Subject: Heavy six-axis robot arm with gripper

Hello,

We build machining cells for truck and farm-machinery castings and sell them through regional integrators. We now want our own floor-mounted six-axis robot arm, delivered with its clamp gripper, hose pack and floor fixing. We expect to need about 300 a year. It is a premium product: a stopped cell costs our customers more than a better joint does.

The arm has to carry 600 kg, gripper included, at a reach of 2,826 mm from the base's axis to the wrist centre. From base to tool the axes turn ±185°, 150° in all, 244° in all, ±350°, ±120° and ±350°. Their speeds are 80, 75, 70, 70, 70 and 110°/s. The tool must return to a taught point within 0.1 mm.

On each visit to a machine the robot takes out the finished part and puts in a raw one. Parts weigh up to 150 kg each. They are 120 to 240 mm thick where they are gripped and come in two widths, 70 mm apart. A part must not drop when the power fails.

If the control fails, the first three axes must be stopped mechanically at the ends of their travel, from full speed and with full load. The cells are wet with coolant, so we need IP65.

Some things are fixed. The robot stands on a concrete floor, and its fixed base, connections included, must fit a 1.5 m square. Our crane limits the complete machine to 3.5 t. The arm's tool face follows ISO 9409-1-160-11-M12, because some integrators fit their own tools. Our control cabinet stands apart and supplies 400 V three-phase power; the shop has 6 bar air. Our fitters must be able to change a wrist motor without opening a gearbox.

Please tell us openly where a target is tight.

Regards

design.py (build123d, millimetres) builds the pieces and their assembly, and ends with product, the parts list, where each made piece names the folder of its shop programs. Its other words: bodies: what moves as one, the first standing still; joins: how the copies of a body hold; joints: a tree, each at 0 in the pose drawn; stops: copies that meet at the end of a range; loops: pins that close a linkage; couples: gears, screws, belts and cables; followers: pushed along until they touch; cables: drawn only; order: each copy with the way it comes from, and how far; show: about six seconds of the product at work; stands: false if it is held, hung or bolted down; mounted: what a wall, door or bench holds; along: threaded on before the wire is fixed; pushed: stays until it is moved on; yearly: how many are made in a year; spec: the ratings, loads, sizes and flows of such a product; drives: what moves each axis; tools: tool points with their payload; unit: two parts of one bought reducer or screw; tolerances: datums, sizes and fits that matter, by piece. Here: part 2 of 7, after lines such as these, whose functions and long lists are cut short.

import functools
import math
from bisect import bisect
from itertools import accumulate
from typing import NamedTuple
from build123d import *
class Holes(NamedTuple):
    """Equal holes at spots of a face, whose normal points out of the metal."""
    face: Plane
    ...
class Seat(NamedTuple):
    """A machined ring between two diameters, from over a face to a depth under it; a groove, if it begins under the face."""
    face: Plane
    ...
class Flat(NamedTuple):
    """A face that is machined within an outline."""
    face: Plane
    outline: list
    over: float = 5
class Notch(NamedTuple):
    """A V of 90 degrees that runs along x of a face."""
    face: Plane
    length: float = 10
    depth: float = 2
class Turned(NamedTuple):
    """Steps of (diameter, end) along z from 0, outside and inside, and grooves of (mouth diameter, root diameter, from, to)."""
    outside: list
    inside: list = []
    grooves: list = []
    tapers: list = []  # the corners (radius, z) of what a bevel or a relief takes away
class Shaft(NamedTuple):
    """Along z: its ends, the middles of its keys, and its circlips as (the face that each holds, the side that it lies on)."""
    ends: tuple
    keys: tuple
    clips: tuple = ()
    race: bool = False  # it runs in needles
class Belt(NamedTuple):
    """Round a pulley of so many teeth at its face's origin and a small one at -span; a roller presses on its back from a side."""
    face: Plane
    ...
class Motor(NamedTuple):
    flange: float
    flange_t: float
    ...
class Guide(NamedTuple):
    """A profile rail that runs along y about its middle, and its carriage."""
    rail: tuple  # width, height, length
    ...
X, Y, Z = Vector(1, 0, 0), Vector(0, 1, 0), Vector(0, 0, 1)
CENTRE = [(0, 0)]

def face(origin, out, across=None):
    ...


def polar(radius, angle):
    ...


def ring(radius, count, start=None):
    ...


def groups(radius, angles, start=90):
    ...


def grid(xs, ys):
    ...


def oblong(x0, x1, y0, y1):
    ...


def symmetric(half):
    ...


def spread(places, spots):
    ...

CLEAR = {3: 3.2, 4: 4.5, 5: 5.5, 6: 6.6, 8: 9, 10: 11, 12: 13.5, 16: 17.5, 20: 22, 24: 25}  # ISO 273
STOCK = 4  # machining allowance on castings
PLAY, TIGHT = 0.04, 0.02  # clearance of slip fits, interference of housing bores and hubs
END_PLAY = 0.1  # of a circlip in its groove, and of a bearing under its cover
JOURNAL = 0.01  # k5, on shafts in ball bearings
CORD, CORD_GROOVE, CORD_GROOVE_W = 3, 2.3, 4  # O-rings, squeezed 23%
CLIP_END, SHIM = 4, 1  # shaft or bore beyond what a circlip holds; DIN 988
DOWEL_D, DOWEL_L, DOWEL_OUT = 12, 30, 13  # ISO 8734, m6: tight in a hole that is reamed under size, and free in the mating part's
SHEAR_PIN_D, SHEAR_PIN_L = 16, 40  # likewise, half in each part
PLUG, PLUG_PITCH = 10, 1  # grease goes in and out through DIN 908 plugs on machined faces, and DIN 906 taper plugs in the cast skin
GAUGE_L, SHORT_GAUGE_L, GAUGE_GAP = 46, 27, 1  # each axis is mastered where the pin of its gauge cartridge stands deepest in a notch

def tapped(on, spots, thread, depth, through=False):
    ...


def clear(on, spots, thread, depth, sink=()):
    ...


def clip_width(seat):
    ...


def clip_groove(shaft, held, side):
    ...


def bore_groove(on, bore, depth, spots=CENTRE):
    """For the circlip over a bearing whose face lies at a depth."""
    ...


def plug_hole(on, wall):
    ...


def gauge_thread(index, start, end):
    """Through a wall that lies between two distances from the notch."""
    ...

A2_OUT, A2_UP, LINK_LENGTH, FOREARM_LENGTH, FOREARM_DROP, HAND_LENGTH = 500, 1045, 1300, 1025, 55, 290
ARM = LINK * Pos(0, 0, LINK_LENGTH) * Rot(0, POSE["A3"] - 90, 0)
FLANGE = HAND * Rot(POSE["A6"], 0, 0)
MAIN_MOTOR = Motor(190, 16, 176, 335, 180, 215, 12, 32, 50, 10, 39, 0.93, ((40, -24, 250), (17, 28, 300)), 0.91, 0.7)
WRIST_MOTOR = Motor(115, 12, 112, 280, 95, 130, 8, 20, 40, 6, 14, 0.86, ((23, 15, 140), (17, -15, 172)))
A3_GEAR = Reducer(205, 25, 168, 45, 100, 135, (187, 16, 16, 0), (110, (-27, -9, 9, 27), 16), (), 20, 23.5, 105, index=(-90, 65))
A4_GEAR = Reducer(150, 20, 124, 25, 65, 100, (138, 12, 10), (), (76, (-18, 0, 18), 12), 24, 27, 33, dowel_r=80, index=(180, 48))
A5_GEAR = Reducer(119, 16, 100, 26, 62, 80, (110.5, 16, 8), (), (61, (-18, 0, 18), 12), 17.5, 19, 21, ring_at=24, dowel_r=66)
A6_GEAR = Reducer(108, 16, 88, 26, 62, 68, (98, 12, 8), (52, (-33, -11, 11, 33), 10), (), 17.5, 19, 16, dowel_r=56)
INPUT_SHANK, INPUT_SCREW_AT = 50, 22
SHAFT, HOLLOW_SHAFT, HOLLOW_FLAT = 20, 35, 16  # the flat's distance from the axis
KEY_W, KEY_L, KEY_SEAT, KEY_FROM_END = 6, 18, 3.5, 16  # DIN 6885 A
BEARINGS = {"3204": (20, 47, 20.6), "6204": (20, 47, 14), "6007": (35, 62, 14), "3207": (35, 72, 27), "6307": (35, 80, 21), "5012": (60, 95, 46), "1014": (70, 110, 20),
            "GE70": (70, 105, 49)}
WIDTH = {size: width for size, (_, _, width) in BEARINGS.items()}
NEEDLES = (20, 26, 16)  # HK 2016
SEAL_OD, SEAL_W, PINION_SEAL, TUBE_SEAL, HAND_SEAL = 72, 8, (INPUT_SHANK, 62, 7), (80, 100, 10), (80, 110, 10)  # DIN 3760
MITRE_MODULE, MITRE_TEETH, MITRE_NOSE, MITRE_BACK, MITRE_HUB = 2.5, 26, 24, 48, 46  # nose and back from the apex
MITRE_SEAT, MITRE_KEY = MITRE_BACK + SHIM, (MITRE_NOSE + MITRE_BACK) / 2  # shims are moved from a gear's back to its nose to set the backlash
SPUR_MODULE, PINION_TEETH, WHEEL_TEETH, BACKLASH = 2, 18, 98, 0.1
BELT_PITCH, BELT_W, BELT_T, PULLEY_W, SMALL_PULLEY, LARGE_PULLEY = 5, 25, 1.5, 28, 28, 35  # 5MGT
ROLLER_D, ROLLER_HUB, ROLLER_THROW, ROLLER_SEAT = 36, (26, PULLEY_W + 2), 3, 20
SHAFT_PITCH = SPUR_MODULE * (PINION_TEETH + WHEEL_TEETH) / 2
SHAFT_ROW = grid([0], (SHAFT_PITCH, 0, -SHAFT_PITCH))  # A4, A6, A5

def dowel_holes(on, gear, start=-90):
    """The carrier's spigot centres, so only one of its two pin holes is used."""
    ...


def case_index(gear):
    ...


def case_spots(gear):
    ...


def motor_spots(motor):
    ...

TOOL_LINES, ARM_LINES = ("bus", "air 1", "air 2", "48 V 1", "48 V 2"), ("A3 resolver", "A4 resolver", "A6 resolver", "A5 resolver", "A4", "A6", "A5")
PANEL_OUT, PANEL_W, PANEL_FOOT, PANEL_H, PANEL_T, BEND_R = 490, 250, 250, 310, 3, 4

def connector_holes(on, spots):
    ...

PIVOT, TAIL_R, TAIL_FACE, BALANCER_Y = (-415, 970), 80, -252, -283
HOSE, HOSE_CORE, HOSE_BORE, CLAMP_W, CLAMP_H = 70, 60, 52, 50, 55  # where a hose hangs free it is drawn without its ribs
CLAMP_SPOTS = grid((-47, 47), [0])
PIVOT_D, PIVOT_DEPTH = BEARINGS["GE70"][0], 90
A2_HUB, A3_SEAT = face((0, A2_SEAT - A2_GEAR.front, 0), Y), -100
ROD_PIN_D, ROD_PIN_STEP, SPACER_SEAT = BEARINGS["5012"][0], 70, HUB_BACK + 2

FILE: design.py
PIVOT_GAP, ROD_GAP = TAIL_FACE - BALANCER_Y - WIDTH["GE70"] / 2, SPACER_SEAT - BALANCER_Y - WIDTH["5012"] / 2
PIVOT_SPACER = Turned([(78, PIVOT_GAP)], [(PIVOT_D + 0.2, PIVOT_GAP)])
ROD_SPACER = Turned([(ROD_PIN_STEP - 0.2, ROD_GAP)], [(ROD_PIN_D + 0.4, ROD_GAP)])
PIVOT_PIN = Turned([(PIVOT_D + 2 * TIGHT, 143), (78, 153)], [(CLEAR[16], 153)], [(78, 72, 147, 150)])
CLEVIS_PIN = Turned([(ROD_PIN_D + 2 * TIGHT, 73), (ROD_PIN_STEP + 2 * TIGHT, 139)], [(CLEAR[16], 139)], [(ROD_PIN_STEP, ROD_PIN_STEP - 6, 131, 134)])

# ---- Forearm and counterweight
ARM_REAR, ARM_FRONT, ARM_WALL, A3_MOTOR_SEAT = -370, 455, 15, 55
ARM_ROWS = [(ARM_REAR - STOCK, -246, 136, -55, -76, 76, 7, 7), (-300, -238, 136, -55, -76, 76, 6, 6), (-180, -224, 138, -55, -78, 78, 4.5, 4.5),
            (0, -216, 150, -55, -92, 92, 3.2, 3), (150, -212, 135, -55, -130, 130, 2.4, 2.2), (300, -210, 106, -55, -152.5, 152.5, 2, 2),
            (380, -209, 100, -55, -153, 153, 2, 2), (ARM_FRONT + STOCK, -208, 98, -55, -153, 153, 2, 2)]
DRUM = [(0, A3_SEAT - STOCK), (203, A3_SEAT - STOCK), (206, 0), (200, 22), (170, 44), (0, 50)]  # radius, y
ARM_BACK, ARM_NOSE = face((ARM_REAR, 0, -FOREARM_DROP), -X, -Y), face((ARM_FRONT, 0, -FOREARM_DROP), X)
A3_FACE, A3_MOTOR_FACE = face((0, A3_SEAT, 0), -Y), face((0, A3_MOTOR_SEAT, 0), Y)
LUG_FACE, LUG_SPOTS, LUG_T, JAW_GAP = face((0, 0, -FOREARM_DROP), Y), grid((-322, -278), (-218, 218)), 40, 198
HOSE_BOX = ARM * Pos(45, 28, 224) * Rot(0, 5, 0)
HOSE_BOX_ON_ARM = Plane(ARM.inverse() * HOSE_BOX)
TRAY_FEET = (-185, 230)
TRAY_SPOTS = [(x + dx, -28) for x in TRAY_FEET for dx in (-22, 22)]
WRIST_MOTOR_HOLES = tapped(ARM_BACK, [(x, y + up) for _, up in SHAFT_ROW for x, y in motor_spots(WRIST_MOTOR)], 8, 16)
ARM_SIDE_HOLES = Holes(face((0, 28, 0), Y), [(-160, -200), (-122, -197), (228, -162), (266, -159)], 9, 56, through=True)  # they hold it on the mill and are stopped with sealant
ARM_END_HOLES = Holes(ARM_BACK.offset(-6), grid([26], (-58, 58)), PLUG, 18, PLUG_PITCH, True)  # likewise, but plugged
ARM_CREASE = [(-100, -72), (-366, -104), (-366, -190), (-100, -170)]
CLIP_SEATS = [face((x, y, z), Y) for x, y, z in ((128, 75, 116), (-210, 76, 98))]
# The A3 stop is pinned to the reducer's flange. A buffer meets the link's lug two degrees past the range, holds the drive's peak, and takes 2.5 kJ as it crushes
ELBOW_STOP, ELBOW_STOP_R, ELBOW_STOP_T, ELBOW_BUFFER = (-24, 68), (171, 216), 60, (42, 45, 40)  # the angles are those of the buffers' faces
ELBOW_STOP_HOLES = clear(Plane.XY.offset(43), case_spots(A3_GEAR)[:3], 16, 43, (26, 0, ELBOW_STOP_T - 42))
ELBOW_PIN_SPOTS = ring(*A3_GEAR.case_bolts[:2])[:2]
ELBOW_PIN_PLAY = 0.2  # in the reducer's flange, which is ordered with these two holes: both pins go in, and bear before the screws' shanks do
ELBOW_STOP_PINS = Holes(face((0, 0, 0), -Z), [(x, -y) for x, y in ELBOW_PIN_SPOTS], SHEAR_PIN_D - TIGHT, SHEAR_PIN_L / 2 + 2, reamed=True)
ELBOW_BUFFERS = [tapped(face((*polar(192, angle), ELBOW_STOP_T - ELBOW_BUFFER[0] / 2), (*polar(1, angle + turn), 0), Z).offset(-ELBOW_BUFFER[2]), CENTRE, 6, 14)
                 for angle, turn in zip(ELBOW_STOP, (-90, 90))]
HOUSING_PILOT, A3_FLOOR = 200, A3_GEAR.back + 4
ARM_CUTS = [ARM_SIDE_HOLES, ARM_END_HOLES, *(tapped(seat, CENTRE, 6, 12) for seat in CLIP_SEATS),
            Seat(A3_FACE, 414, 320), Seat(A3_FACE, 2 * A3_GEAR.body_r, 300, A3_GEAR.back + 1, 0, True), tapped(A3_FACE, case_spots(A3_GEAR), 16, 29),
            Seat(A3_FACE.offset(-A3_FLOOR), SEAL_OD, 0, SEAL_W, 1, True), Seat(A3_FACE.offset(-A3_FLOOR - SEAL_W), INPUT_SHANK + 6, 0, 16, 0),
            Flat(A3_MOTOR_FACE, oblong(-99, 99, -99, 99)), Seat(A3_MOTOR_FACE, MAIN_MOTOR.pilot, 165, 26, 0, True), tapped(A3_MOTOR_FACE, motor_spots(MAIN_MOTOR), 12, 25, True),
            *(Flat(LUG_FACE, oblong(-365, -235, s * JAW_GAP - s * 2, s * 260)) for s in (-1, 1)), tapped(LUG_FACE, LUG_SPOTS, 16, LUG_T, True),
            *(Flat(HOSE_BOX_ON_ARM, oblong(x - 60, x + 60, -65, 10), 8) for x in TRAY_FEET), tapped(HOSE_BOX_ON_ARM, TRAY_SPOTS, 10, 20),
            Flat(ARM_BACK, oblong(-88, 88, -203, 203)), Seat(ARM_BACK, WRIST_MOTOR.pilot, 80, 25, 0, True, SHAFT_ROW), WRIST_MOTOR_HOLES,
            Seat(ARM_NOSE, 316, 180), Seat(ARM_NOSE, HOUSING_PILOT, 180, 8, 0, True), tapped(ARM_NOSE, case_spots(A4_GEAR), 10, 19)]
WEIGHT_ROWS = [(-838, -280, 170, -55, -105, 105, 3, 3), (-828, -302, 192, -55, -126, 126, 3, 3), (-795, -313, 203, -55, -136, 136, 3, 3),
               (-640, -324, 214, -55, -142, 142, 3, 3), (-480, -328, 218, -55, -138, 138, 3, 3), (-330, -320, 210, -55, -120, 120, 3, 3),
               (-250, -304, 194, -55, -100, 100, 3, 3), (-200, -276, 166, -55, -68, 68, 3, 3)]
WEIGHT_WINDOW = [(-150, 143), (-400, 143), (-525, -50), (-552, -205), (-500, -236), (-400, -253), (-150, -253)]
WEIGHT_ROOMS, TUNNEL_AT, TUNNEL_D = ((-618, 106, 194), (-772, 80, 202)), (-660, 150), 70  # rear, half width, half height
SLING_NOTCH = symmetric([(33, -18), (39, -160)])  # it leads a sling from the tunnel up over the crown
WEIGHT_LAP = face((0, 0, -FOREARM_DROP), -Y)
WEIGHT_HOLES = clear(LUG_FACE.offset(36), LUG_SPOTS, 16, 36, (28, 0, 70))
WEIGHT_TIP_HOLES = Holes(WEIGHT_LAP.offset(-8), grid([-222], (-211, 211)), 6.8, 70, through=True)  # they hold it on the mill
WEIGHT_CUTS = [WEIGHT_TIP_HOLES, *(Flat(WEIGHT_LAP, oblong(-356, -240, s * 185, s * 280)) for s in (-1, 1)), WEIGHT_HOLES]

# ---- Wrist, from its centre
HOUSING_REAR, A4_SEAT = ARM_FRONT - FOREARM_LENGTH, -465
HOUSING_L, HOUSING_R, HOUSING_FLOOR, STUB_IN = A4_SEAT - HOUSING_REAR, 153, 28, 5
HOUSING_BACK, HOUSING_FRONT = face((0, 0, 0), -Z), Plane.XY.offset(HOUSING_L)
BELT_FACE = face((0, 0, -2), -Z, Y)  # the A5 belt runs dry, behind the floor
INPUT_BELT = Belt(BELT_FACE.offset(1), 400, LARGE_PULLEY, SHAFT_PITCH, (-62, 20.3), 1)
STUB_SPOTS = grid((SHAFT_PITCH, -SHAFT_PITCH), [0])


def roller_screw(belt):
    return belt.roller[0] + ROLLER_THROW, belt.roller[1]


HOUSING_PLUGS = Holes(HOUSING_BACK.offset(STOCK), grid((-72, 72), (-45, 45)), PLUG, HOUSING_FLOOR + STOCK, PLUG_PITCH, True)  # they hold it on the mill
HOUSING_PORTS = [plug_hole(face((*polar(HOUSING_R, angle), 45), (*polar(1, angle), 0), Z), 40) for angle in (-60, 120)]  # A4's grease goes in and out between the studs
HOUSING_CUTS = [HOUSING_PLUGS, *HOUSING_PORTS, Seat(HOUSING_BACK, 320, HOUSING_PILOT - PLAY), Flat(BELT_FACE, oblong(-112, 112, -44, 44), 3),
                Seat(BELT_FACE, BEARINGS["6007"][1] - TIGHT / 2, 0, HOUSING_FLOOR + 3, 0, True), Seat(BELT_FACE, 54, 0, 2, 0, spots=STUB_SPOTS),
                Seat(BELT_FACE.offset(-2), 47 - TIGHT, 0, STUB_IN + WIDTH["3204"], 0, True, STUB_SPOTS),
                bore_groove(BELT_FACE.offset(-2), 47, STUB_IN, STUB_SPOTS), tapped(BELT_FACE, [roller_screw(INPUT_BELT)], 10, 18),
                *(Seat(BELT_FACE.offset(-2 - STUB_IN - WIDTH["3204"]), 43, 0, depth, 0, spots=[spot]) for spot, depth in zip(STUB_SPOTS, (55, 8))),  # room for the pinion and the shaft's end
                Seat(HOUSING_FRONT, 320, 220), Seat(HOUSING_FRONT, 2 * A4_GEAR.body_r, 212, A4_GEAR.back + 1, 0, True), clear(HOUSING_FRONT, case_spots(A4_GEAR), 10, HOUSING_L)]
STUD_IN, STUD_OUT = 15, 137
STUB_REAR, STUB_BEARING_AT, BELT_AT, WHEEL_AT, WHEEL_W = -637, HOUSING_REAR + STUB_IN, HOUSING_REAR + INPUT_BELT.face.origin.Z - PULLEY_W, -514, 18
COUPLING = Turned([(36, 60)], [(SHAFT + PLAY, 60)])
COUPLING_HOLES = tapped(face((-18, 0, 30), -X), grid([0], (-15, 15)), 6, 9, True)
SLEEVE_D, SLEEVE_ENDS, HUB_AT, HUB_L, HUB_TEETH, HUB_MODULE = 52, (6, 74), WRIST_MOTOR.shaft_l + 4, 38, 22, 1.5  # the curved-tooth couplings, from the motor's flange
COLLAR_D, COLLAR_L = 36, 14
HUB_SCREW = tapped(face((-COLLAR_D / 2, 0, HUB_L - COLLAR_L / 2), -X), CENTRE, 6, (COLLAR_D - SHAFT) / 2, True)
SLEEVE_SCREW = tapped(face((-SLEEVE_D / 2, 0, INPUT_SCREW_AT), -X), CENTRE, 6, (SLEEVE_D - SHAFT) / 2, True)
DRIVE_SHAFT_REAR = ARM_REAR - FOREARM_LENGTH + HUB_AT
PINION = Turned([(SHAFT + JOURNAL, STUB_BEARING_AT + WIDTH["3204"] - STUB_REAR), (26, WHEEL_AT - 2 - STUB_REAR), (SPUR_MODULE * (PINION_TEETH + 2), WHEEL_AT + WHEEL_W + 2 - STUB_REAR)],
                grooves=[clip_groove(SHAFT, STUB_BEARING_AT - STUB_REAR, -1)])
WHEEL = Turned([(SPUR_MODULE * (WHEEL_TEETH + 2), WHEEL_W)], [(2 * A4_GEAR.bore_r - 2 * TIGHT, WHEEL_W)])
WHEEL_KEY = (8, 27.3)  # width, reach from the axis
FORK_REAR, FORK_FAR, FORK_NEAR, SLOT_HALF, SLOT_ROOT, SLOT_RAMP, FORK_WALL = A4_SEAT + A4_GEAR.front, -150, 200, 121, 140, 34, 14
FORK_BACK, FAR_FACE, NEAR_FACE = face((FORK_REAR, 0, 0), -X, -Y), face((0, FORK_FAR, 0), -Y), face((0, FORK_NEAR, 0), Y)
A5_CROSS, A6_CROSS, A5_BELT_IN, A6_BELT_IN = -318, -215, 235, 266
# Each belt goes on slack; its roller is then turned about its eccentric until a strand carries 450 N, and is clamped. The eccentrics take up 4 to 5 of a belt's length.
A5_BELT = Belt(face((0, -A5_BELT_IN, 0), -Y), 800, LARGE_PULLEY, -A5_CROSS, (-47, 24.6), 1)
A6_BELT = Belt(face((0, -A6_BELT_IN, 0), -Y), 580, SMALL_PULLEY, -A6_CROSS, (-145, -10.9), -1)
ROLLER_POST_L = A6_BELT_IN + FORK_FAR - 1
ROLLER_POST = Turned([(40, A5_BELT_IN + FORK_FAR - 3), (20, ROLLER_POST_L)], [(10.5, ROLLER_POST_L)])  # its neck passes between the strands of the A5 belt
NEEDLE_SEAT, HUB_SEAT, RACE_FROM = NEEDLES[1] - 0.015, HOLLOW_SHAFT + JOURNAL, 110  # N6, k5; a shaft that runs in needles is ground to h5 from here on
TUBE_REAR, FLOATING_AT = BELT_AT - CLIP_END, CLIP_END + PULLEY_W + clip_width(HOLLOW_SHAFT)
TUBE_L = A5_CROSS - MITRE_NOSE + CLIP_END - TUBE_REAR
TUBE_CLIPS = ((CLIP_END, -1), (FLOATING_AT, -1), (FLOATING_AT + WIDTH["6007"], 1), (TUBE_L - CLIP_END, 1))
TUBE = Turned([(HUB_SEAT, FORK_REAR + END_PLAY + WIDTH["6307"] - TUBE_REAR), (44, A5_CROSS - MITRE_SEAT - TUBE_REAR), (HUB_SEAT, TUBE_L)],
              [(NEEDLE_SEAT, NEEDLES[2]), (22, TUBE_L - NEEDLES[2]), (NEEDLE_SEAT, TUBE_L)], [clip_groove(HOLLOW_SHAFT, *clip) for clip in TUBE_CLIPS])
TUBE_CUTS = [Flat(face((HOLLOW_FLAT, 0, 0), X), oblong(-20, 20, *ends), 3) for ends in ((-12, CLIP_END + PULLEY_W), (TUBE.outside[1][1] + SHIM, TUBE_L + 12))]
NOSE_BEARING_AT, NOSE_BORE, END_CAP_W = -176, face((-156, 0, 0), X), 4  # the centre shaft is held in the root of the fork, just past its gear
A5_SEAT = FORK_FAR - A5_GEAR.flange_t
HAND_FAR = A5_SEAT + A5_GEAR.front
IDLER_BEARING_AT = -HAND_FAR - END_PLAY - WIDTH["3204"]
# A lid shuts the A5 reducer's grease off from the belts. Its double-row bearing carries the sun gear right beside the A5 pulley,
# and through the needles in the sun's end the A6 idler right beside its own, so both belts pull on the fork.
LID_PILOT, LID_SPIGOT, LID_FLANGE, LID_SEAL_AT, LID_BEARING_AT = 178, 9, 19, 10, 21
LID_AT = A5_GEAR.back - A5_SEAT - LID_SPIGOT
LID_L, LID_BEARING_END, A5_SUN_L = A5_BELT_IN - 1 - LID_AT, LID_BEARING_AT + WIDTH["3207"], A5_BELT_IN + PULLEY_W - LID_AT
A5_LID = Turned([(LID_PILOT - PLAY, LID_SPIGOT), (2 * A5_GEAR.body_r, LID_FLANGE), (136, LID_L)], [(164, LID_SEAL_AT), (SEAL_OD - 2 * TIGHT, LID_BEARING_END), (60, LID_L)],
                [(LID_PILOT, LID_PILOT - 2 * CORD_GROOVE, 2.5, 2.5 + CORD_GROOVE_W), clip_groove(SEAL_OD, LID_BEARING_AT, -1)])
LID_HOLES = clear(Plane.XY.offset(LID_FLANGE), ring((LID_PILOT / 2 + A5_GEAR.body_r) / 2, 8), 5, LID_FLANGE - LID_SPIGOT)
LID_PLUGS = Holes(LID_HOLES.face, ring(76, 2), PLUG, LID_FLANGE - LID_SEAL_AT, PLUG_PITCH, True)
LID_CUTS = [LID_HOLES, LID_PLUGS, tapped(Plane.XY.offset(LID_L), [roller_screw(A5_BELT)], 10, 28)]
PULLEY_RECESS = Seat(Plane.XY.offset(PULLEY_W), 47, 0, CLIP_END)  # the circlip of the sun's pulley lies in it, clear of the A6 pulley


def between(start, width):
    return (start, -1), (start + width, 1)


def cross_shaft(pulley_at, clips, race=False):
    return Shaft((MITRE_NOSE - CLIP_END, pulley_at + PULLEY_W + CLIP_END), (MITRE_KEY, pulley_at + PULLEY_W / 2), ((MITRE_NOSE, -1), *clips, *between(pulley_at, PULLEY_W)), race)


DRIVE_SHAFT_L, CENTRE_BEARING_AT = STUB_REAR - 2 - DRIVE_SHAFT_REAR, A6_CROSS - NOSE_BEARING_AT - WIDTH["6204"]
SHAFTS = {  # a geared shaft is measured from the apex of its gear, whose thrust goes through shims and circlips into a bearing that is held both ways
    "Drive shaft": Shaft((0, DRIVE_SHAFT_L), (KEY_FROM_END, DRIVE_SHAFT_L - KEY_FROM_END)),
    "Pulley shaft": Shaft((0, PINION.outside[0][1] + CLIP_END), (KEY_FROM_END, BELT_AT + PULLEY_W / 2 - STUB_REAR),
                          (*between(BELT_AT - STUB_REAR, PULLEY_W), *between(STUB_BEARING_AT - STUB_REAR, WIDTH["3204"]))),
    "Centre shaft": Shaft((CENTRE_BEARING_AT - CLIP_END, A6_CROSS - STUB_REAR), (MITRE_KEY, A6_CROSS - STUB_REAR - KEY_FROM_END),
                          (*between(CENTRE_BEARING_AT, WIDTH["6204"]), (MITRE_NOSE, -1), (MITRE_SEAT, 1)), True),
    "A5 cross shaft": cross_shaft(A5_BELT_IN, ()),
    "A6 cross shaft": cross_shaft(A6_BELT_IN, [(A5_BELT_IN, -1)]),
    "A6 idler shaft": cross_shaft(A6_BELT_IN, [(MITRE_SEAT, 1), *between(IDLER_BEARING_AT, WIDTH["3204"])], True)}
FORK_ROWS = [(FORK_REAR - 4 - STOCK, -126, 126, 0, -126, 126, 2, 2), (-330, -150, 158, 0, -132, 132, 2.3, 2.3), (-220, -175, 190, 0, -132, 132, 3, 3),
             (-100, -190, 218, 0, -127, 127, 5, 5), (0, -190, 232, 0, -124, 124, 8, 8), (60, -190, 232, 0, -109, 109, 8, 8),
             (102, -190, 230, 0, -71, 71, 8, 8), (121, -185, 215, 0, -24, 24, 6, 6)]
COVER_R, COVER_TAIL_R, COVER_T = 139, 72, 10
COVER_ROWS = [(COVER_T - 1, 127, 58.5), (28, 125.5, 57), (64, 110, 54), (93, 78, 51), (132, 61, 47), (153, 51, 42.5), (159, 42, 36)]  # height, radius about A5, radius at the tail
COVER_ROOM = [(-STOCK - 1, 122, 53), (26, 120, 51.5), (61, 104, 48), (89, 72, 45), (130, 55, 41), (152, 44, 36)]
COVER_SPOTS = [*(polar(COVER_R - 6.5, a) for a in (-100, -35, 35, 100)), *((A5_CROSS + x, y) for x, y in (polar(COVER_TAIL_R - 7, a) for a in (102, 155, 205, 258)))]
CROSS_SPOTS, CARTRIDGE_L, CARTRIDGE_IN = grid((A5_CROSS, A6_CROSS), [0]), A5_BELT_IN - clip_width(SHAFT) - MITRE_SEAT, -FORK_FAR - MITRE_SEAT
CARTRIDGE = Turned([(72 - PLAY, CARTRIDGE_IN), (100, CARTRIDGE_IN + 8), (62, CARTRIDGE_L)], [(47 - TIGHT, WIDTH["6204"]), (40, CARTRIDGE_L - WIDTH["6204"]), (47 - TIGHT, CARTRIDGE_L)])
CARTRIDGE_HOLES = clear(Plane.XY.offset(CARTRIDGE_IN + 8), ring(43.5, 4), 5, 8)

TRUNNION = Turned([(70 + TIGHT, WIDTH["1014"]), (80 - PLAY, 104), (124, 116)])
TRUNNION_HOLES = clear(Plane.XY.offset(116), ring(51, 6), 8, 12)
CAP_R, CAP_H, CAP_RIM, CAP_RECESS = 110, 16, 5, (60, 7)
CAP_HOLES = clear(Plane.XY.offset(7), [polar(72, -38), polar(72, 142)], 6, 7, (12, 0, 8))
FORK_PLUG = Holes(NEAR_FACE, [(-139, 10)], PLUG, 22, PLUG_PITCH, True)
FORK_OUTLET = plug_hole(face((-290, 0, FORK_ROWS[1][4]), -Z), FORK_WALL + 1)
FORK_TOOLING = Holes(NEAR_FACE, ring(80, 4), 9, 82, through=True)  # they hold it on the mill
HAND_NEAR, A6_SEAT, NOSE = 112, 195, 240
A4_INDEX, A5_INDEX = Plane(face((A4_SEAT, 0, 0), X).location * case_index(A4_GEAR).location), face((74, HAND_NEAR, 0), Y)
A6_INDEX = face((262, -100, 0), -Y)
FORK_LUG, HAND_LUG = oblong(-429, -380, FORK_FAR, -128), oblong(190, 272, -126, -104)  # they take the gauge cartridges
A5_BUFFERS = [tapped(face(Vector(-SLOT_ROOT, 0, 0) + Z.rotate(Axis.Y, -side * SLOT_RAMP) * side * 112, X.rotate(Axis.Y, -side * SLOT_RAMP), Y), CENTRE, 8, 13) for side in (-1, 1)]
COVER_SEAT = [(A5_CROSS - 80, -80), (-20, -152), (147, -152), (147, 152), (-20, 152), (A5_CROSS - 80, 80)]
NOSE_DEPTH = NOSE_BORE.origin.X - NOSE_BEARING_AT
FORK_CUTS = [Seat(FORK_BACK.offset(4), 254, 50), Seat(FORK_BACK, 2 * A4_GEAR.carrier_r, 50, 0, 4, True), Seat(FORK_BACK, 80 - TIGHT, 60, WIDTH["6307"] + END_PLAY, 0, True),
             Seat(FORK_BACK.offset(-WIDTH["6307"]), 72, 60, 16, 0), tapped(FORK_BACK, groups(*A4_GEAR.through_bolts[:2]), 12, 25), dowel_holes(FORK_BACK, A4_GEAR, 90),
             Seat(NOSE_BORE, 56, 0, 0, 17), Seat(NOSE_BORE, 47 - TIGHT, 0, NOSE_DEPTH, 0, True), Seat(NOSE_BORE.offset(-NOSE_DEPTH), 41, 0, 4, 0),
             bore_groove(NOSE_BORE, 47, NOSE_DEPTH - WIDTH["6204"]), *A5_BUFFERS, Flat(FAR_FACE, COVER_SEAT),
             Seat(FAR_FACE, 2 * A5_GEAR.body_r, 184, 42, 0, True), tapped(FAR_FACE, case_spots(A5_GEAR), 8, 17), tapped(FAR_FACE, COVER_SPOTS, 6, 13),
             Seat(FAR_FACE, 72, 60, 42, 0, True, CROSS_SPOTS), tapped(FAR_FACE, [(at + x, y) for at, _ in CROSS_SPOTS for x, y in CARTRIDGE_HOLES.spots], 5, 11),
             tapped(FAR_FACE, [roller_screw(A6_BELT)], 10, 18), gauge_thread(A4_INDEX, 4, 26),
             Flat(NEAR_FACE, oblong(-200, 135, -130, 130)), Seat(NEAR_FACE, 128, 60, 14, 0), Seat(NEAR_FACE.offset(-14), 80, 68, 68, 0, True),
             tapped(NEAR_FACE.offset(-14), TRUNNION_HOLES.spots, 8, 16), tapped(NEAR_FACE, CAP_HOLES.spots, 6, 12), FORK_PLUG, FORK_OUTLET, FORK_TOOLING,
             Holes(A5_INDEX.offset(FORK_NEAR - HAND_NEAR), CENTRE, 16, FORK_NEAR - HAND_NEAR - GAUGE_L + 4, pointed=True), gauge_thread(A5_INDEX, 9, GAUGE_L - 4)]
HAND_BARREL = [(0, HAND_FAR - 4 - STOCK), (83, HAND_FAR - 4 - STOCK), (102, -88), (111, -50), (111, 50), (102, 90), (80, HAND_NEAR + STOCK), (0, HAND_NEAR + STOCK)]  # radius, y
HAND_NOSE = [(0, 0), (96, 0), (106, 90), (114, 160), (115.7, 199), (114, 202), (116, 205), (118, NOSE), (0, NOSE)]  # radius, x; a seam runs round it
HAND_SHOULDER = [(40, 92), (124, 86), (142, 74), (160, 38), (170, 0)]  # x, z: half of the raised flank that blends the nose into the barrel
HAND_BACK, HAND_SIDE, NOSE_FACE, A6_FACE = face((0, HAND_FAR, 0), -Y), face((0, HAND_NEAR, 0), Y), face((NOSE, 0, 0), X), face((A6_SEAT, 0, 0), X)
A6_BEARING_AT, HAND_FLOOR = 92, face((132, 0, 0), X)
A6_BEARING_IN = HAND_FLOOR.origin.X - A6_BEARING_AT
HAND_PLUG = Holes(face((152, 108, 20), Y), CENTRE, PLUG, 28, PLUG_PITCH, True, (18, 0, 10))
HAND_PORTS = [plug_hole(face((152, -113.5, 0), -Y), 30),  # the outlet of A6's grease, then inlet and outlet of the mitre gears'
              *(plug_hole(face((x, 0, z), (x, 0, z), Y), 23) for x, z in (polar(HAND_BARREL[3][0], angle) for angle in (130, 230)))]
HAND_FLUTES = Holes(NOSE_FACE, ring(121, 12, 15), 14, NOSE - A6_SEAT - 10)
HAND_CUTS = [Seat(HAND_BACK.offset(4), 186, 0), Seat(HAND_BACK, 2 * A5_GEAR.carrier_r, 0, 0, 4, True), Seat(HAND_BACK, 47 - TIGHT, 0, WIDTH["3204"] + END_PLAY, 0, True),
             Seat(HAND_BACK.offset(-WIDTH["3204"]), 41, 0, 17, 0), tapped(HAND_BACK, groups(*A5_GEAR.through_bolts[:2], -90), 12, 27), dowel_holes(HAND_BACK, A5_GEAR),
             Seat(HAND_SIDE, 176, 90), Seat(HAND_SIDE, 110 - TIGHT, 90, HAND_SEAL[2] + WIDTH["1014"], 0, True), Notch(A5_INDEX), HAND_PLUG, *HAND_PORTS, HAND_FLUTES,
             Seat(A6_FACE.offset(5), 2 * A6_GEAR.flange_r + 1, 200, 0, HAND_LUG[1][0] - A6_SEAT - 4), Seat(A6_FACE, 2 * A6_GEAR.flange_r + 1, 160),
             Seat(A6_FACE, 2 * A6_GEAR.body_r, 160, A6_GEAR.back + 1, 0, True), Seat(HAND_FLOOR, 80 - TIGHT, 60, A6_BEARING_IN, 1, True),
             Seat(HAND_FLOOR.offset(-A6_BEARING_IN), 72, 60, 16, 0), bore_groove(HAND_FLOOR, 80, A6_BEARING_IN - WIDTH["6307"]),
             tapped(A6_FACE, case_spots(A6_GEAR), 8, 17), gauge_thread(A6_INDEX, 8, 26)]
TOOL_FLANGE_AT = A6_SEAT + A6_GEAR.front - 4
TOOL_FLANGE_T = HAND_LENGTH - TOOL_FLANGE_AT
TOOL_FLANGE = Turned([(200, TOOL_FLANGE_T)])  # ISO 9409-1-160-11-M12; the screws' seats notch its pilot
TOOL_FACE = Plane.XY.offset(TOOL_FLANGE_T)
CARRIER_PILOT, TOOL_PILOT = Seat(face((0, 0, 0), -Z), 2 * A6_GEAR.carrier_r, 0, 4, 0, True), Seat(TOOL_FACE, 100, 0, 8, 0, True)  # the web between them closes the A6 gearbox
A6_NOTCH = Notch(face((A6_INDEX.origin.Y, 0, A6_INDEX.origin.X - TOOL_FLANGE_AT), -X, Z))
TOOL_FLANGE_HOLES = clear(TOOL_FACE.offset(-17), groups(*A6_GEAR.carrier_bolts[:2]), 10, TOOL_FLANGE_T - 21, (17, 0, 17))
*TOOL_SPOTS, TOOL_DOWEL = ring(80, 12, 60)
TOOL_FLANGE_CUTS = [TOOL_FLANGE_HOLES, tapped(TOOL_FACE, TOOL_SPOTS, 12, TOOL_FLANGE_T, True), Holes(TOOL_FACE, [TOOL_DOWEL], DOWEL_D, TOOL_FLANGE_T, through=True, reamed=True),
                    dowel_holes(face((0, 0, 4), -Z), A6_GEAR), CARRIER_PILOT, TOOL_PILOT, A6_NOTCH]

# ---- Hose pack, in the frame of its box
TRAY_L, TRAY_W, TRAY_H, TRAY_LIP, TRAY_T = 650, 424, 140, 55, 3
HOSE_SPREAD, HOSE_TURN_AT, HOSE_FRONT, HOSE_CLAMP_AT = 148, -340, 330, 290
HOSE_UP = TRAY_T + CLAMP_H
SPRING_WIRE, SPRING_COILS, SPRING_RING_AT, PROTECTOR_AT, PROTECTOR_W = 6, 44, 60, 385, 36
HOSE_END = PROTECTOR_AT + PROTECTOR_W  # from here it hangs free
TRAY_CLAMP_SPOTS = [(HOSE_CLAMP_AT, side * HOSE_SPREAD + y) for side in (-1, 1) for y, _ in CLAMP_SPOTS]
# The link arm's hose crosses the link's plane on an outrigger, in the sector that the link never sweeps
OUTRIGGER_AT, OUTRIGGER_CLAMP, OUTRIGGER_T = 222, -300, 12
OUTRIGGER = oblong(-56, 56, OUTRIGGER_CLAMP - CLAMP_W / 2, -70)
OUTRIGGER_HOLES = tapped(Plane.XY.offset(OUTRIGGER_T), [(x, OUTRIGGER_CLAMP) for x, _ in CLAMP_SPOTS], 8, OUTRIGGER_T, True)
TRAY_CUTS = [clear(Plane.XY.offset(TRAY_T), TRAY_SPOTS, 10, TRAY_T), clear(Plane.XY.offset(TRAY_T), TRAY_CLAMP_SPOTS, 8, TRAY_T)]
TRAY_PANEL, BRIDGE_LEG = (oblong(*ends, BEND_R + TRAY_T + 1, TRAY_H - BEND_R - TRAY_T - 1) for ends in ((-205, 185), (235, TRAY_L / 2)))
TRAY_BRIDGE = [(325, -200), (325, 200), (215, 200), (290, -200)]
BRIDGE_WINDOWS = [[(315, y - 38), (315, y + 38), (262 - y / 5, y)] for y in (-70, 20, 110)] + [[(305, y), (262 - (y + 34) / 5, y + 34), (262 - (y - 34) / 5, y - 34)] for y in (-25, 65)]
INTERFACE = HOSE_BOX * face((245, 0, 0), X).location
INTERFACE_PLATE = [(110, 0), (200, 0), (355, -48), (396, -132), (376, -335), (166, -270), (150, -150), (110, -90)]
INTERFACE_SPOTS = dict(zip(TOOL_LINES, [(300, -75), (350, -125), (340, -200), (345, -275), (235, -150)]))
INTERFACE_HOLES = connector_holes(Plane.XY.offset(PANEL_T), INTERFACE_SPOTS)
INTERFACE_SLOTS, INTERFACE_SLOT = [(215, -45), (225, -95), (290, -165), (285, -235), (220, -215)], (36, 12)
INTERFACE_STUD = clear(Plane.XY.offset(PANEL_T), [(128, -84)], 8, PANEL_T)  # an earthing point for the tool

# ---- Gripper: two servo clamps on a welded wedge. The mount's z is the flange's normal, and the wedge's ridge runs along its y
MOUNT = FLANGE * face((HAND_LENGTH, 0, 0), X).location
ADAPTER, ADAPTER_T, PILOT_H = oblong(-150, 150, -110, 110), 20, 6
THICK, THIN = 20, 12  # the two plates that most of it is cut from
THICK_TOP, THIN_TOP, ADAPTER_TOP = (Plane.XY.offset(thickness) for thickness in (THICK, THIN, ADAPTER_T))
ADAPTER_HOLES, MOUNT_SPOTS, WASHER_T = clear(ADAPTER_TOP, TOOL_SPOTS, 12, ADAPTER_T), grid((-132, 132), (-80, -40, 40, 80)), 2.5
ADAPTER_DOWELS = Holes(ADAPTER_TOP, grid((-132, 132), [12]), DOWEL_D - TIGHT, ADAPTER_T, through=True, reamed=True)  # they locate the gripper, one way round only
TOOL_PIN = Holes(face((0, 0, 0), -Z), [(TOOL_DOWEL[0], -TOOL_DOWEL[1])], DOWEL_D - TIGHT, ADAPTER_T, through=True, reamed=True)  # the adapter holds the pin, as the tool face's hole is 12 H7 for any tool
ADAPTER_CUTS = [ADAPTER_HOLES, clear(ADAPTER_TOP, MOUNT_SPOTS, 12, ADAPTER_T), TOOL_PIN, ADAPTER_DOWELS]
MOUNT_HOLES = tapped(THICK_TOP, MOUNT_SPOTS, 12, THICK, True)
MOUNT_DOWELS = Holes(THICK_TOP, ADAPTER_DOWELS.spots, DOWEL_D + TIGHT, THICK, through=True, reamed=True)
MOUNT_WINDOWS = Holes(THICK_TOP, TOOL_SPOTS, 26, THICK, through=True)  # room for the heads of the flange's screws

WEDGE_LEAN, WEDGE_OUT, WEDGE_INSET, WEDGE_ENDS, WALL_AT, END_T = 45, 380, 42, (-150, 170), 150, 10
ON_WEDGE = {side: Rot(0, side * WEDGE_LEAN, 0) * Pos(-side * WEDGE_INSET, 0, WEDGE_OUT) for side in (1, -1)}
LEAN_COS, LEAN_SIN = polar(1, WEDGE_LEAN)
OUTER_FOOT = (ADAPTER_T + THICK + (WALL_AT - WEDGE_INSET) * LEAN_SIN) / LEAN_COS - WEDGE_OUT  # on the mount plate's edge
INNER_FOOT = (WALL_AT + THICK + WEDGE_INSET) * LEAN_COS / LEAN_SIN - WEDGE_OUT  # the two inner walls meet in the ridge
END_PLATE = symmetric([tuple((ON_WEDGE[1] * Pos(x, 0, z)).position)[::2] for x, z in ((WALL_AT, OUTER_FOOT), (WALL_AT, -THICK - 2), (-WALL_AT, -THICK - 2), (-WALL_AT, INNER_FOOT))])
MOUNT_PLATE = oblong(-END_PLATE[0][0], END_PLATE[0][0], *WEDGE_ENDS)
WALL_HEAD = [(WEDGE_ENDS[1], -110), (265, -30), (265, -THICK), (-290, -THICK), (-290, -35), (WEDGE_ENDS[0], -145)]
WALL_THREADS = tapped(face((0, -THICK, THICK / 2), Y), grid(range(-150, 226, 75), [0]), 10, 22)
SLING_HOLES = Holes(THICK_TOP, grid((-190, 188), [-55]), 36, THICK, through=True)
BUS_BOX, BUS_BOX_AT, TERMINAL, TERMINAL_AT = (190, 60, 32), Pos(-20, 235), (110, 60, 64), Pos(-248, 202) * Rot(0, 0, WEDGE_LEAN)
BUS_BOX_HOLES, BUS_PORTS, BUS_PLUG = clear(Plane.XY.offset(BUS_BOX[2]), grid((-86, 86), [0]), 6, BUS_BOX[2]), grid((-54, -18, 18, 54), (-15, 15)), (16, 34)
TERMINAL_HOLES = clear(Plane.XY.offset(6), grid((-65, 65), [0]), 6, 6)
END_THREADS = tapped(Plane.XY.offset(END_T), spread([BUS_BOX_AT], BUS_BOX_HOLES.spots) + spread([TERMINAL_AT], TERMINAL_HOLES.spots), 6, END_T, True)
END_CUTS = [END_THREADS, Holes(END_THREADS.face, grid((-143, 143), [100]), SLING_HOLES.d, END_T, through=True)]
HOLDER_AT, TOGGLE_W = (-88, 210, -50), 18
TOGGLE_AT = CLAMP_W / 2 + 1 + TOGGLE_W / 2
HOSE_ARM = [(HOLDER_AT[0] + x, z) for x, z in symmetric([(44, ADAPTER_T), (58, -20), (58, HOLDER_AT[2] - CLAMP_W / 2)])]
HOSE_ARM_CUTS = [tapped(THIN_TOP, [(HOLDER_AT[0] + x, HOLDER_AT[2]) for x, _ in CLAMP_SPOTS], 8, THIN, True), clear(THIN_TOP, [(HOLDER_AT[0], HOLDER_AT[2] + TOGGLE_AT)], 8, THIN)]

MAIN_GUIDE = Guide((34, 29, 450), 80, 8, (14, 12), (70, 112, 55, 7.5), grid((-25, 25), (-25, 25)))
CROSS_GUIDE = Guide((23, 22, 470), 60, 6, (11, 9), (48, 105, 40, 6), grid((-17.5, 17.5), (-25, 25)))
RAIL_OUT, RAIL_MIDDLE, CARRIAGES_AT, CLAMP_TRAVEL, STOP_PIN = 110, 82, (2, 118), (-100, 60), (16, 20)  # it opens by the first, and closes by the second


def rail_holes(guide):
    (_, height, length), (d, depth) = guide.rail, guide.sink
    return clear(Plane.XY.offset(height - depth), grid([0], range(25 - length // 2, length // 2, guide.pitch)), guide.screw, height - depth, (d, 0, depth + 1))


def carriage_threads(guide):
    return tapped(Plane.XY.offset(guide.carriage[2]), guide.spots, guide.screw, 12)


def cross_rails(rows):
    return [Pos(0, y) * Rot(0, 0, 90) for y in rows]


MAIN_RAILS, MAIN_CARRIAGES = ([Pos(at) for at in grid((-RAIL_OUT, RAIL_OUT), rows)] for rows in ([RAIL_MIDDLE], CARRIAGES_AT))
STOP_PIN_REACH = (MAIN_GUIDE.carriage[1] + STOP_PIN[0]) / 2
STOP_PIN_HOLES = tapped(THICK_TOP, grid((-84, 84), (CARRIAGES_AT[0] - STOP_PIN_REACH - CLAMP_TRAVEL[1], CARRIAGES_AT[1] + STOP_PIN_REACH - CLAMP_TRAVEL[0])), 8, THICK, True)
SLIDE_BLOCK, BLOCK_RIBS = (80, 210, 100), range(-36, 37, 12)  # an extrusion, fluted on its inner flank
BLOCK_AT = Vector(RAIL_OUT, sum(CARRIAGES_AT) / 2, MAIN_GUIDE.carriage[2] + SLIDE_BLOCK[2] / 2)
BLOCK_END, BRIDGE_UP = BLOCK_AT.Y - SLIDE_BLOCK[1] / 2, BLOCK_AT.Z + SLIDE_BLOCK[2] / 2
BLOCK_SECTION = [*((x * SLIDE_BLOCK[0] / 2, z * SLIDE_BLOCK[2] / 2) for x, z in ((-1, -1), (1, -1), (1, 1), (-1, 1))),
                 *((deep - SLIDE_BLOCK[0] / 2, z + up) for z in BLOCK_RIBS[::-1] for deep, up in ((0, 3), (3, 2), (3, -2), (0, -3)))]
BLOCK_THREADS = tapped(face((0, -SLIDE_BLOCK[1] / 2, 0), -Y), grid([0], (-25, 25)), 10, 22)
BLOCK_CUTS = [BLOCK_THREADS, clear(Plane.XY.offset(SLIDE_BLOCK[2] / 2), spread([Pos(0, y - BLOCK_AT.Y) for y in CARRIAGES_AT], MAIN_GUIDE.spots), 8, SLIDE_BLOCK[2])]
FINGER_RAILS, BRIDGE = (-40, 77), symmetric([(235, BLOCK_END - THICK), (235, 92), (146, 92), (146, 155)])
BRIDGE_HOLES = clear(Plane.XY.offset(11), spread(MAIN_CARRIAGES, MAIN_GUIDE.spots), 8, 11, (15, 0, THICK - 10))
BRIDGE_CUTS = [BRIDGE_HOLES, tapped(THICK_TOP, spread(cross_rails(FINGER_RAILS), rail_holes(CROSS_GUIDE).spots), 6, THICK, True)]

# Ball screw 20 x 5 with a DIN 69051 nut, drawn along z from its motor's flange
SPINDLE_UP, MOTOR_AT, SPINDLE_D, SPINDLE_LEAD, SPINDLE_ENDS, SPINDLE_JOURNAL = 32, 282, 20, 5, (42, 432), 15
SPINDLE = face((0, MOTOR_AT, SPINDLE_UP), -Y)
NUT_D, NUT_FLANGE, NUT_AT, THRUST_BLOCK, THRUST_AT = 36, (58, 44, 10), MOTOR_AT - BLOCK_END, (87, 58, 37), 73
NUT_HOLES = clear(face((0, 0, NUT_AT - NUT_FLANGE[2]), -Z), [polar(23.5, half + a) for half in (0, 180) for a in (-45, 0, 45)], 6, NUT_FLANGE[2])
THRUST_HOLES = clear(face((0, 40 - SPINDLE_UP, THRUST_AT + THRUST_BLOCK[2] / 2), Y), grid((-33, 33), [0]), 10, 40)
YOKE = symmetric([(45, 6), (45, 58), (130, 58), (130, BRIDGE_UP)])
YOKE_BORE = Holes(THICK_TOP, [(0, SPINDLE_UP)], NUT_D + 0.4, THICK, through=True)
YOKE_HOLES = clear(THICK_TOP, spread([Pos(x, BLOCK_AT.Z) for x in (-RAIL_OUT, RAIL_OUT)], BLOCK_THREADS.spots), 10, THICK)
YOKE_CUTS = [YOKE_HOLES, tapped(THICK_TOP, spread([Pos(0, SPINDLE_UP)], NUT_HOLES.spots), 6, THICK, True)]
CLAMP_MOTOR = Motor(90, 10, 90, 246, 80, 100, 6, 19, 40, 6, 6.2, 0.83, ((23, 0, 168), (17, 0, 222)))
COUPLING_D = 40
COUPLING_SCREWS = [tapped(face((0, COUPLING_D / 2, along), Y), CENTRE, 6, (COUPLING_D - bore) / 2, True) for along, bore in ((27, CLAMP_MOTOR.shaft), (53, SPINDLE_JOURNAL))]
MOTOR_PLATE, GUSSET_OUT = oblong(-52, 52, -THICK, 84), 40
MOTOR_PILOT = Holes(THIN_TOP, [(0, SPINDLE_UP)], CLAMP_MOTOR.pilot + 0.3, THIN, through=True)
MOTOR_THREADS = tapped(THIN_TOP, spread([Pos(0, SPINDLE_UP)], motor_spots(CLAMP_MOTOR)), 6, THIN, True)
GUSSET = [(215, 0), (MOTOR_AT - THIN, 0), (MOTOR_AT - THIN, 84), (262, 84), (215, 22)]
GUSSET_THREADS = tapped(face((0, 0, THIN / 2), -Y), grid((230, 256), [0]), 6, 17)

# Two channel jaws stand on the beam, and a finger on the slide faces each. An air cylinder sets each jaw across to the work's width, and its slot takes the finger along
BEAM, BEAM_AT, BEAM_R, CAP_T, JAW_RAILS, JAW_OUT, JAW_STROKE = (512, 140, 120), -258, 5, 6, (-311, -205), 170, 40
AIR_CYLINDER, AIR_CYLINDER_AT, AIR_BORE, AIR_ROD, JAW_LUG = (85, 50, 36), 29, 25, 12, (20, 50, 34)
ON_BEAM = {side: Pos(0, BEAM_AT, BEAM[2]) * Rot(0, 0, 90 - 90 * side) for side in (1, -1)}
AIR_CYLINDER_HOLES = clear(Plane.XY.offset(29), grid((AIR_CYLINDER_AT + 8, AIR_CYLINDER_AT + AIR_CYLINDER[0] - 8), (-18, 18)), 6, 29, (11, 0, 8))
AIR_ROD_THREAD = tapped(face((JAW_OUT - JAW_LUG[0] / 2, 0, AIR_CYLINDER[2] / 2), X), CENTRE, 6, 14)
BEAM_TOP, BEAM_SPOTS, AIR_WAY = Plane.XY.offset(BEAM[2]), grid((-220, -110, -40, 40, 110, 220), (BEAM_AT - 48, BEAM_AT + 48)), 22
BEAM_CUTS = [tapped(face((0, 0, 0), -Z), [(x, -y) for x, y in BEAM_SPOTS], 8, THIN, True), Holes(BEAM_TOP, [(0, BEAM_AT)], AIR_WAY, BEAM[2], through=True),
             tapped(BEAM_TOP, spread(cross_rails(JAW_RAILS), rail_holes(CROSS_GUIDE).spots) + spread(ON_BEAM.values(), AIR_CYLINDER_HOLES.spots), 6, THIN, True)]
SLIDE_PLATE = symmetric([(54, MOTOR_AT - THIN - 0.5), (54, 310), (180, 310), (180, -185), (262, -185), (262, -330)])
WALL_HOLES = clear(THICK_TOP, [(side * (WALL_AT + THICK / 2), y) for side in (-1, 1) for y, _ in WALL_THREADS.spots], 10, THICK)
BEAM_HOLES = clear(face((0, 0, 0), -Z), BEAM_CUTS[0].spots, 8, THICK)
GUSSET_HOLES = clear(BEAM_HOLES.face, [(side * (GUSSET_OUT + THIN / 2), -y) for side in (-1, 1) for y, _ in GUSSET_THREADS.spots], 6, THICK)
SLIDE_CUTS = [WALL_HOLES, BEAM_HOLES, GUSSET_HOLES, STOP_PIN_HOLES, tapped(THICK_TOP, spread(MAIN_RAILS, rail_holes(MAIN_GUIDE).spots), 8, THICK, True),
              tapped(THICK_TOP, spread([SPINDLE.location * THRUST_HOLES.face.location], THRUST_HOLES.spots), 10, THICK, True), Holes(THICK_TOP, [(0, BEAM_AT)], AIR_WAY, THICK, through=True)]
JAW_W, JAW_BACK, JAW_FRONT, JAW_UP, JAW_TIP, FLOOR_T = 116, -350, -181, BEAM[2] + CROSS_GUIDE.carriage[2], 525, 15
JAW_FOOT, JAW_FLOOR = (oblong(-JAW_W / 2, JAW_W / 2, *ends) for ends in ((JAW_BACK + FLOOR_T, JAW_FRONT), (JAW_UP, JAW_TIP)))
OUTER_CHEEK = [(JAW_BACK, JAW_UP), (JAW_BACK, JAW_TIP), (-323, JAW_TIP), (-226, 390), (-226, 318), (0, 318), (0, 265), (-185, 255), (-185, JAW_UP)]
INNER_CHEEK = [(JAW_BACK, JAW_UP), (JAW_FRONT, JAW_UP), (JAW_FRONT, 185), (-265, 215), (-265, 350), (-300, 392), (JAW_BACK, 392)]
FOOT_SCREWS = clear(THIN_TOP, grid((BEAM_AT - 55, BEAM_AT, BEAM_AT + 55), [JAW_UP + THICK / 2]), 8, THIN)
FLOOR_SCREWS = clear(THIN_TOP, grid([JAW_BACK + FLOOR_T / 2], (200, 290, 375)), 6, THIN)
JAW_FOOT_HOLES = clear(THICK_TOP, spread(cross_rails(JAW_RAILS), CROSS_GUIDE.spots), 6, THICK)
LUG_THREADS, LUG_HOLE = tapped(Plane.XY, grid([0], (-15, 15)), 8, 17), clear(face((JAW_LUG[0] / 2, 0, BEAM[2] + AIR_CYLINDER[2] / 2 - JAW_UP), X), CENTRE, 6, JAW_LUG[0])
LUG_SCREWS = clear(THICK_TOP, spread([Pos(0, BEAM_AT)], LUG_THREADS.spots), 8, THICK)


def edge_threads(half, up, along, size, depth):
    """In both edges of a piece that is symmetric about x = 0."""
    return [tapped(face((side * half, 0, up), X * side), grid(along, [0]), size, depth) for side in (-1, 1)]


JAW_FOOT_CUTS = [JAW_FOOT_HOLES, LUG_SCREWS, *edge_threads(JAW_W / 2, THICK / 2, [y for y, _ in FOOT_SCREWS.spots], 8, 20)]
WORK_STOP, WORK_STOP_T = oblong(-45, 45, 403, 427), 10
WORK_STOP_HOLES = clear(Plane.XY.offset(FLOOR_T), grid((-30, 30), [415]), 6, FLOOR_T)
WORK_STOP_THREADS = tapped(Plane.XY.offset(WORK_STOP_T), WORK_STOP_HOLES.spots, 6, WORK_STOP_T, True)
JAW_FLOOR_CUTS = [WORK_STOP_HOLES, *edge_threads(JAW_W / 2, FLOOR_T / 2, [z for _, z in FLOOR_SCREWS.spots], 6, 15)]
SLOT_BAR, SLOT_BAR_UP, DRIVER_AT, DRIVER = oblong(-40, 0, -325, 0), 280, (-28, -125), (36, 50, 22)  # from the outer cheek's inside
SLOT_BAR_THREADS = tapped(face((0, 0, THICK / 2), X), grid(range(-304, 0, 88), [0]), 6, 15)
SLOT_BAR_SCREWS = clear(THIN_TOP, [(y, SLOT_BAR_UP) for y, _ in SLOT_BAR_THREADS.spots], 6, THIN)
FINGER_OUT, FINGER_UP, FINGER_BAR, FINGER_BAR_AT = 160, BRIDGE_UP + THICK + CROSS_GUIDE.carriage[2], (58, 190, 25), (135, -155)  # the bar's middle across, and its face
FINGER_MIDDLE, FINGER_SOLE = sum(FINGER_RAILS) / 2, FINGER_UP + THICK
FINGER_CHEEKS = (FINGER_BAR_AT[0] - (FINGER_BAR[0] + THIN) / 2, FINGER_BAR_AT[0] + (FINGER_BAR[0] + THIN) / 2)
FINGER_CHEEK = [(101, FINGER_SOLE), (101, 275), (52, 333), (-128, 333), (-130, JAW_TIP), (-152, JAW_TIP), (-160, 400), (-195, 372), (-195, 262), (-110, 262), (-64, FINGER_SOLE)]
FINGER_FOOT = oblong(FINGER_CHEEKS[0] - THIN / 2 - FINGER_OUT, 54, -82, 82)
FINGER_FOOT_HOLES = clear(THICK_TOP, spread(cross_rails(y - FINGER_MIDDLE for y in FINGER_RAILS), CROSS_GUIDE.spots), 6, THICK)
SOLE_SCREWS = (-66, -22, 22, 66)
SOLE_HOLES = clear(face((0, 0, 7), -Z), grid([x - FINGER_OUT for x in FINGER_CHEEKS], SOLE_SCREWS), 6, THICK - 7, (11, 0, 8))
BAR_SCREWS = clear(THIN_TOP, grid([FINGER_BAR_AT[1] + FINGER_BAR[2] / 2], range(350, JAW_TIP, 40)), 6, THIN)
PAD_HOLES = tapped(Plane.XY.offset(FINGER_BAR[2]), grid([0], (450, 500)), 8, 13)
FINGER_BAR_CUTS = [PAD_HOLES, *edge_threads(FINGER_BAR[0] / 2, FINGER_BAR[2] / 2, [z for _, z in BAR_SCREWS.spots], 6, 15)]
DRIVER_UP = SLOT_BAR_UP + THICK / 2 + 2 + DRIVER[2] / 2
DRIVER_HOLES = clear(face((DRIVER[0], 0, 0), X), grid((-16, 16), [0]), 6, DRIVER[0])
DRIVER_PIN = Holes(Plane.XY.offset(DRIVER[2] / 2), [(JAW_OUT + JAW_W / 2 + DRIVER_AT[0] - FINGER_CHEEKS[1] - THIN / 2, 0)], DOWEL_D - TIGHT, DRIVER[2], through=True, reamed=True)
FINGER_CHEEK_CUTS = [BAR_SCREWS, tapped(face((FINGER_MIDDLE, FINGER_SOLE, THIN / 2), -Y), grid(SOLE_SCREWS, [0]), 6, 14),
                     tapped(THIN_TOP, spread([Pos(DRIVER_AT[1], DRIVER_UP)], DRIVER_HOLES.spots), 6, THIN, True)]


# ======== Modelling helpers

def section(row, point, draft=0.035, steps=16):
    """One outline of a sculpted casting. Its two halves meet on the parting and lean away from it by the draft."""
    along, low, high, belly, left, right, full_low, full_high = row
    halves = []
    for side in (left, right):
        fine = []
        for k in range(401):
            turn = k * math.pi / 400
            reach, full = (high - belly, full_high) if k <= 200 else (low - belly, full_low)
            out = math.sin(turn) ** (2 / full) if 0 < k < 400 else 0
            lean = math.copysign(min(draft * abs(side), 0.5 * abs(reach)), reach)
            fine.append(Vector(point(along, belly + (reach - lean * out) * abs(math.cos(turn)) ** (2 / full), side * out)))
        run = [0, *accumulate((b - a).length for a, b in zip(fine, fine[1:]))]
        spots = [(bisect(run, s := run[-1] * k / steps) - 1, s) for k in range(1, steps)]
        points = [fine[0], *(fine[i] + (fine[i + 1] - fine[i]) * ((s - run[i]) / (run[i + 1] - run[i])) for i, s in spots), fine[-1]]
        ways = [(Vector(point(0, -draft * abs(side), way * side)) - Vector(point(0, 0, 0))).normalized() * (run[-1] / steps) for way in (1, -1)]
        halves.append(Edge.make_spline(points, ways, parameters=list(range(steps + 1)), scale=False))
    return Wire(halves)


def even(rows, count=24):
    """Rows at even steps, on curves through the given ones that never overshoot them."""
    steps = [math.hypot(b[0] - a[0], max(abs(b[i] - a[i]) for i in (1, 2, 4, 5))) for a, b in zip(rows, rows[1:])]
    rates = [[(v - u) / h for u, v in zip(a, b)] for a, b, h in zip(rows, rows[1:], steps)]
    slopes = [rates[0], *([2 * p * q / (p + q) if p * q > 0 else 0 for p, q in zip(a, b)] for a, b in zip(rates, rates[1:])), rates[-1]]
    out = []
    for i in range(count):
        s, k = i * sum(steps) / (count - 1), 0
        while k < len(steps) - 1 and s > steps[k]:
            s, k = s - steps[k], k + 1
        t, h = s / steps[k], steps[k]
        out.append([(1 + 2 * t) * (1 - t) ** 2 * a + t * (1 - t) ** 2 * h * p + t * t * (3 - 2 * t) * b + t * t * (t - 1) * h * q
                    for a, b, p, q in zip(rows[k], rows[k + 1], slopes[k], slopes[k + 1])])
    return out


def lofted(rows, point):
    """A smooth solid through rows of (along, low, high, belly, left, right, fullness below, fullness above); left and right count from the parting."""
    return Solid.make_loft([section(row, point) for row in even(rows)])
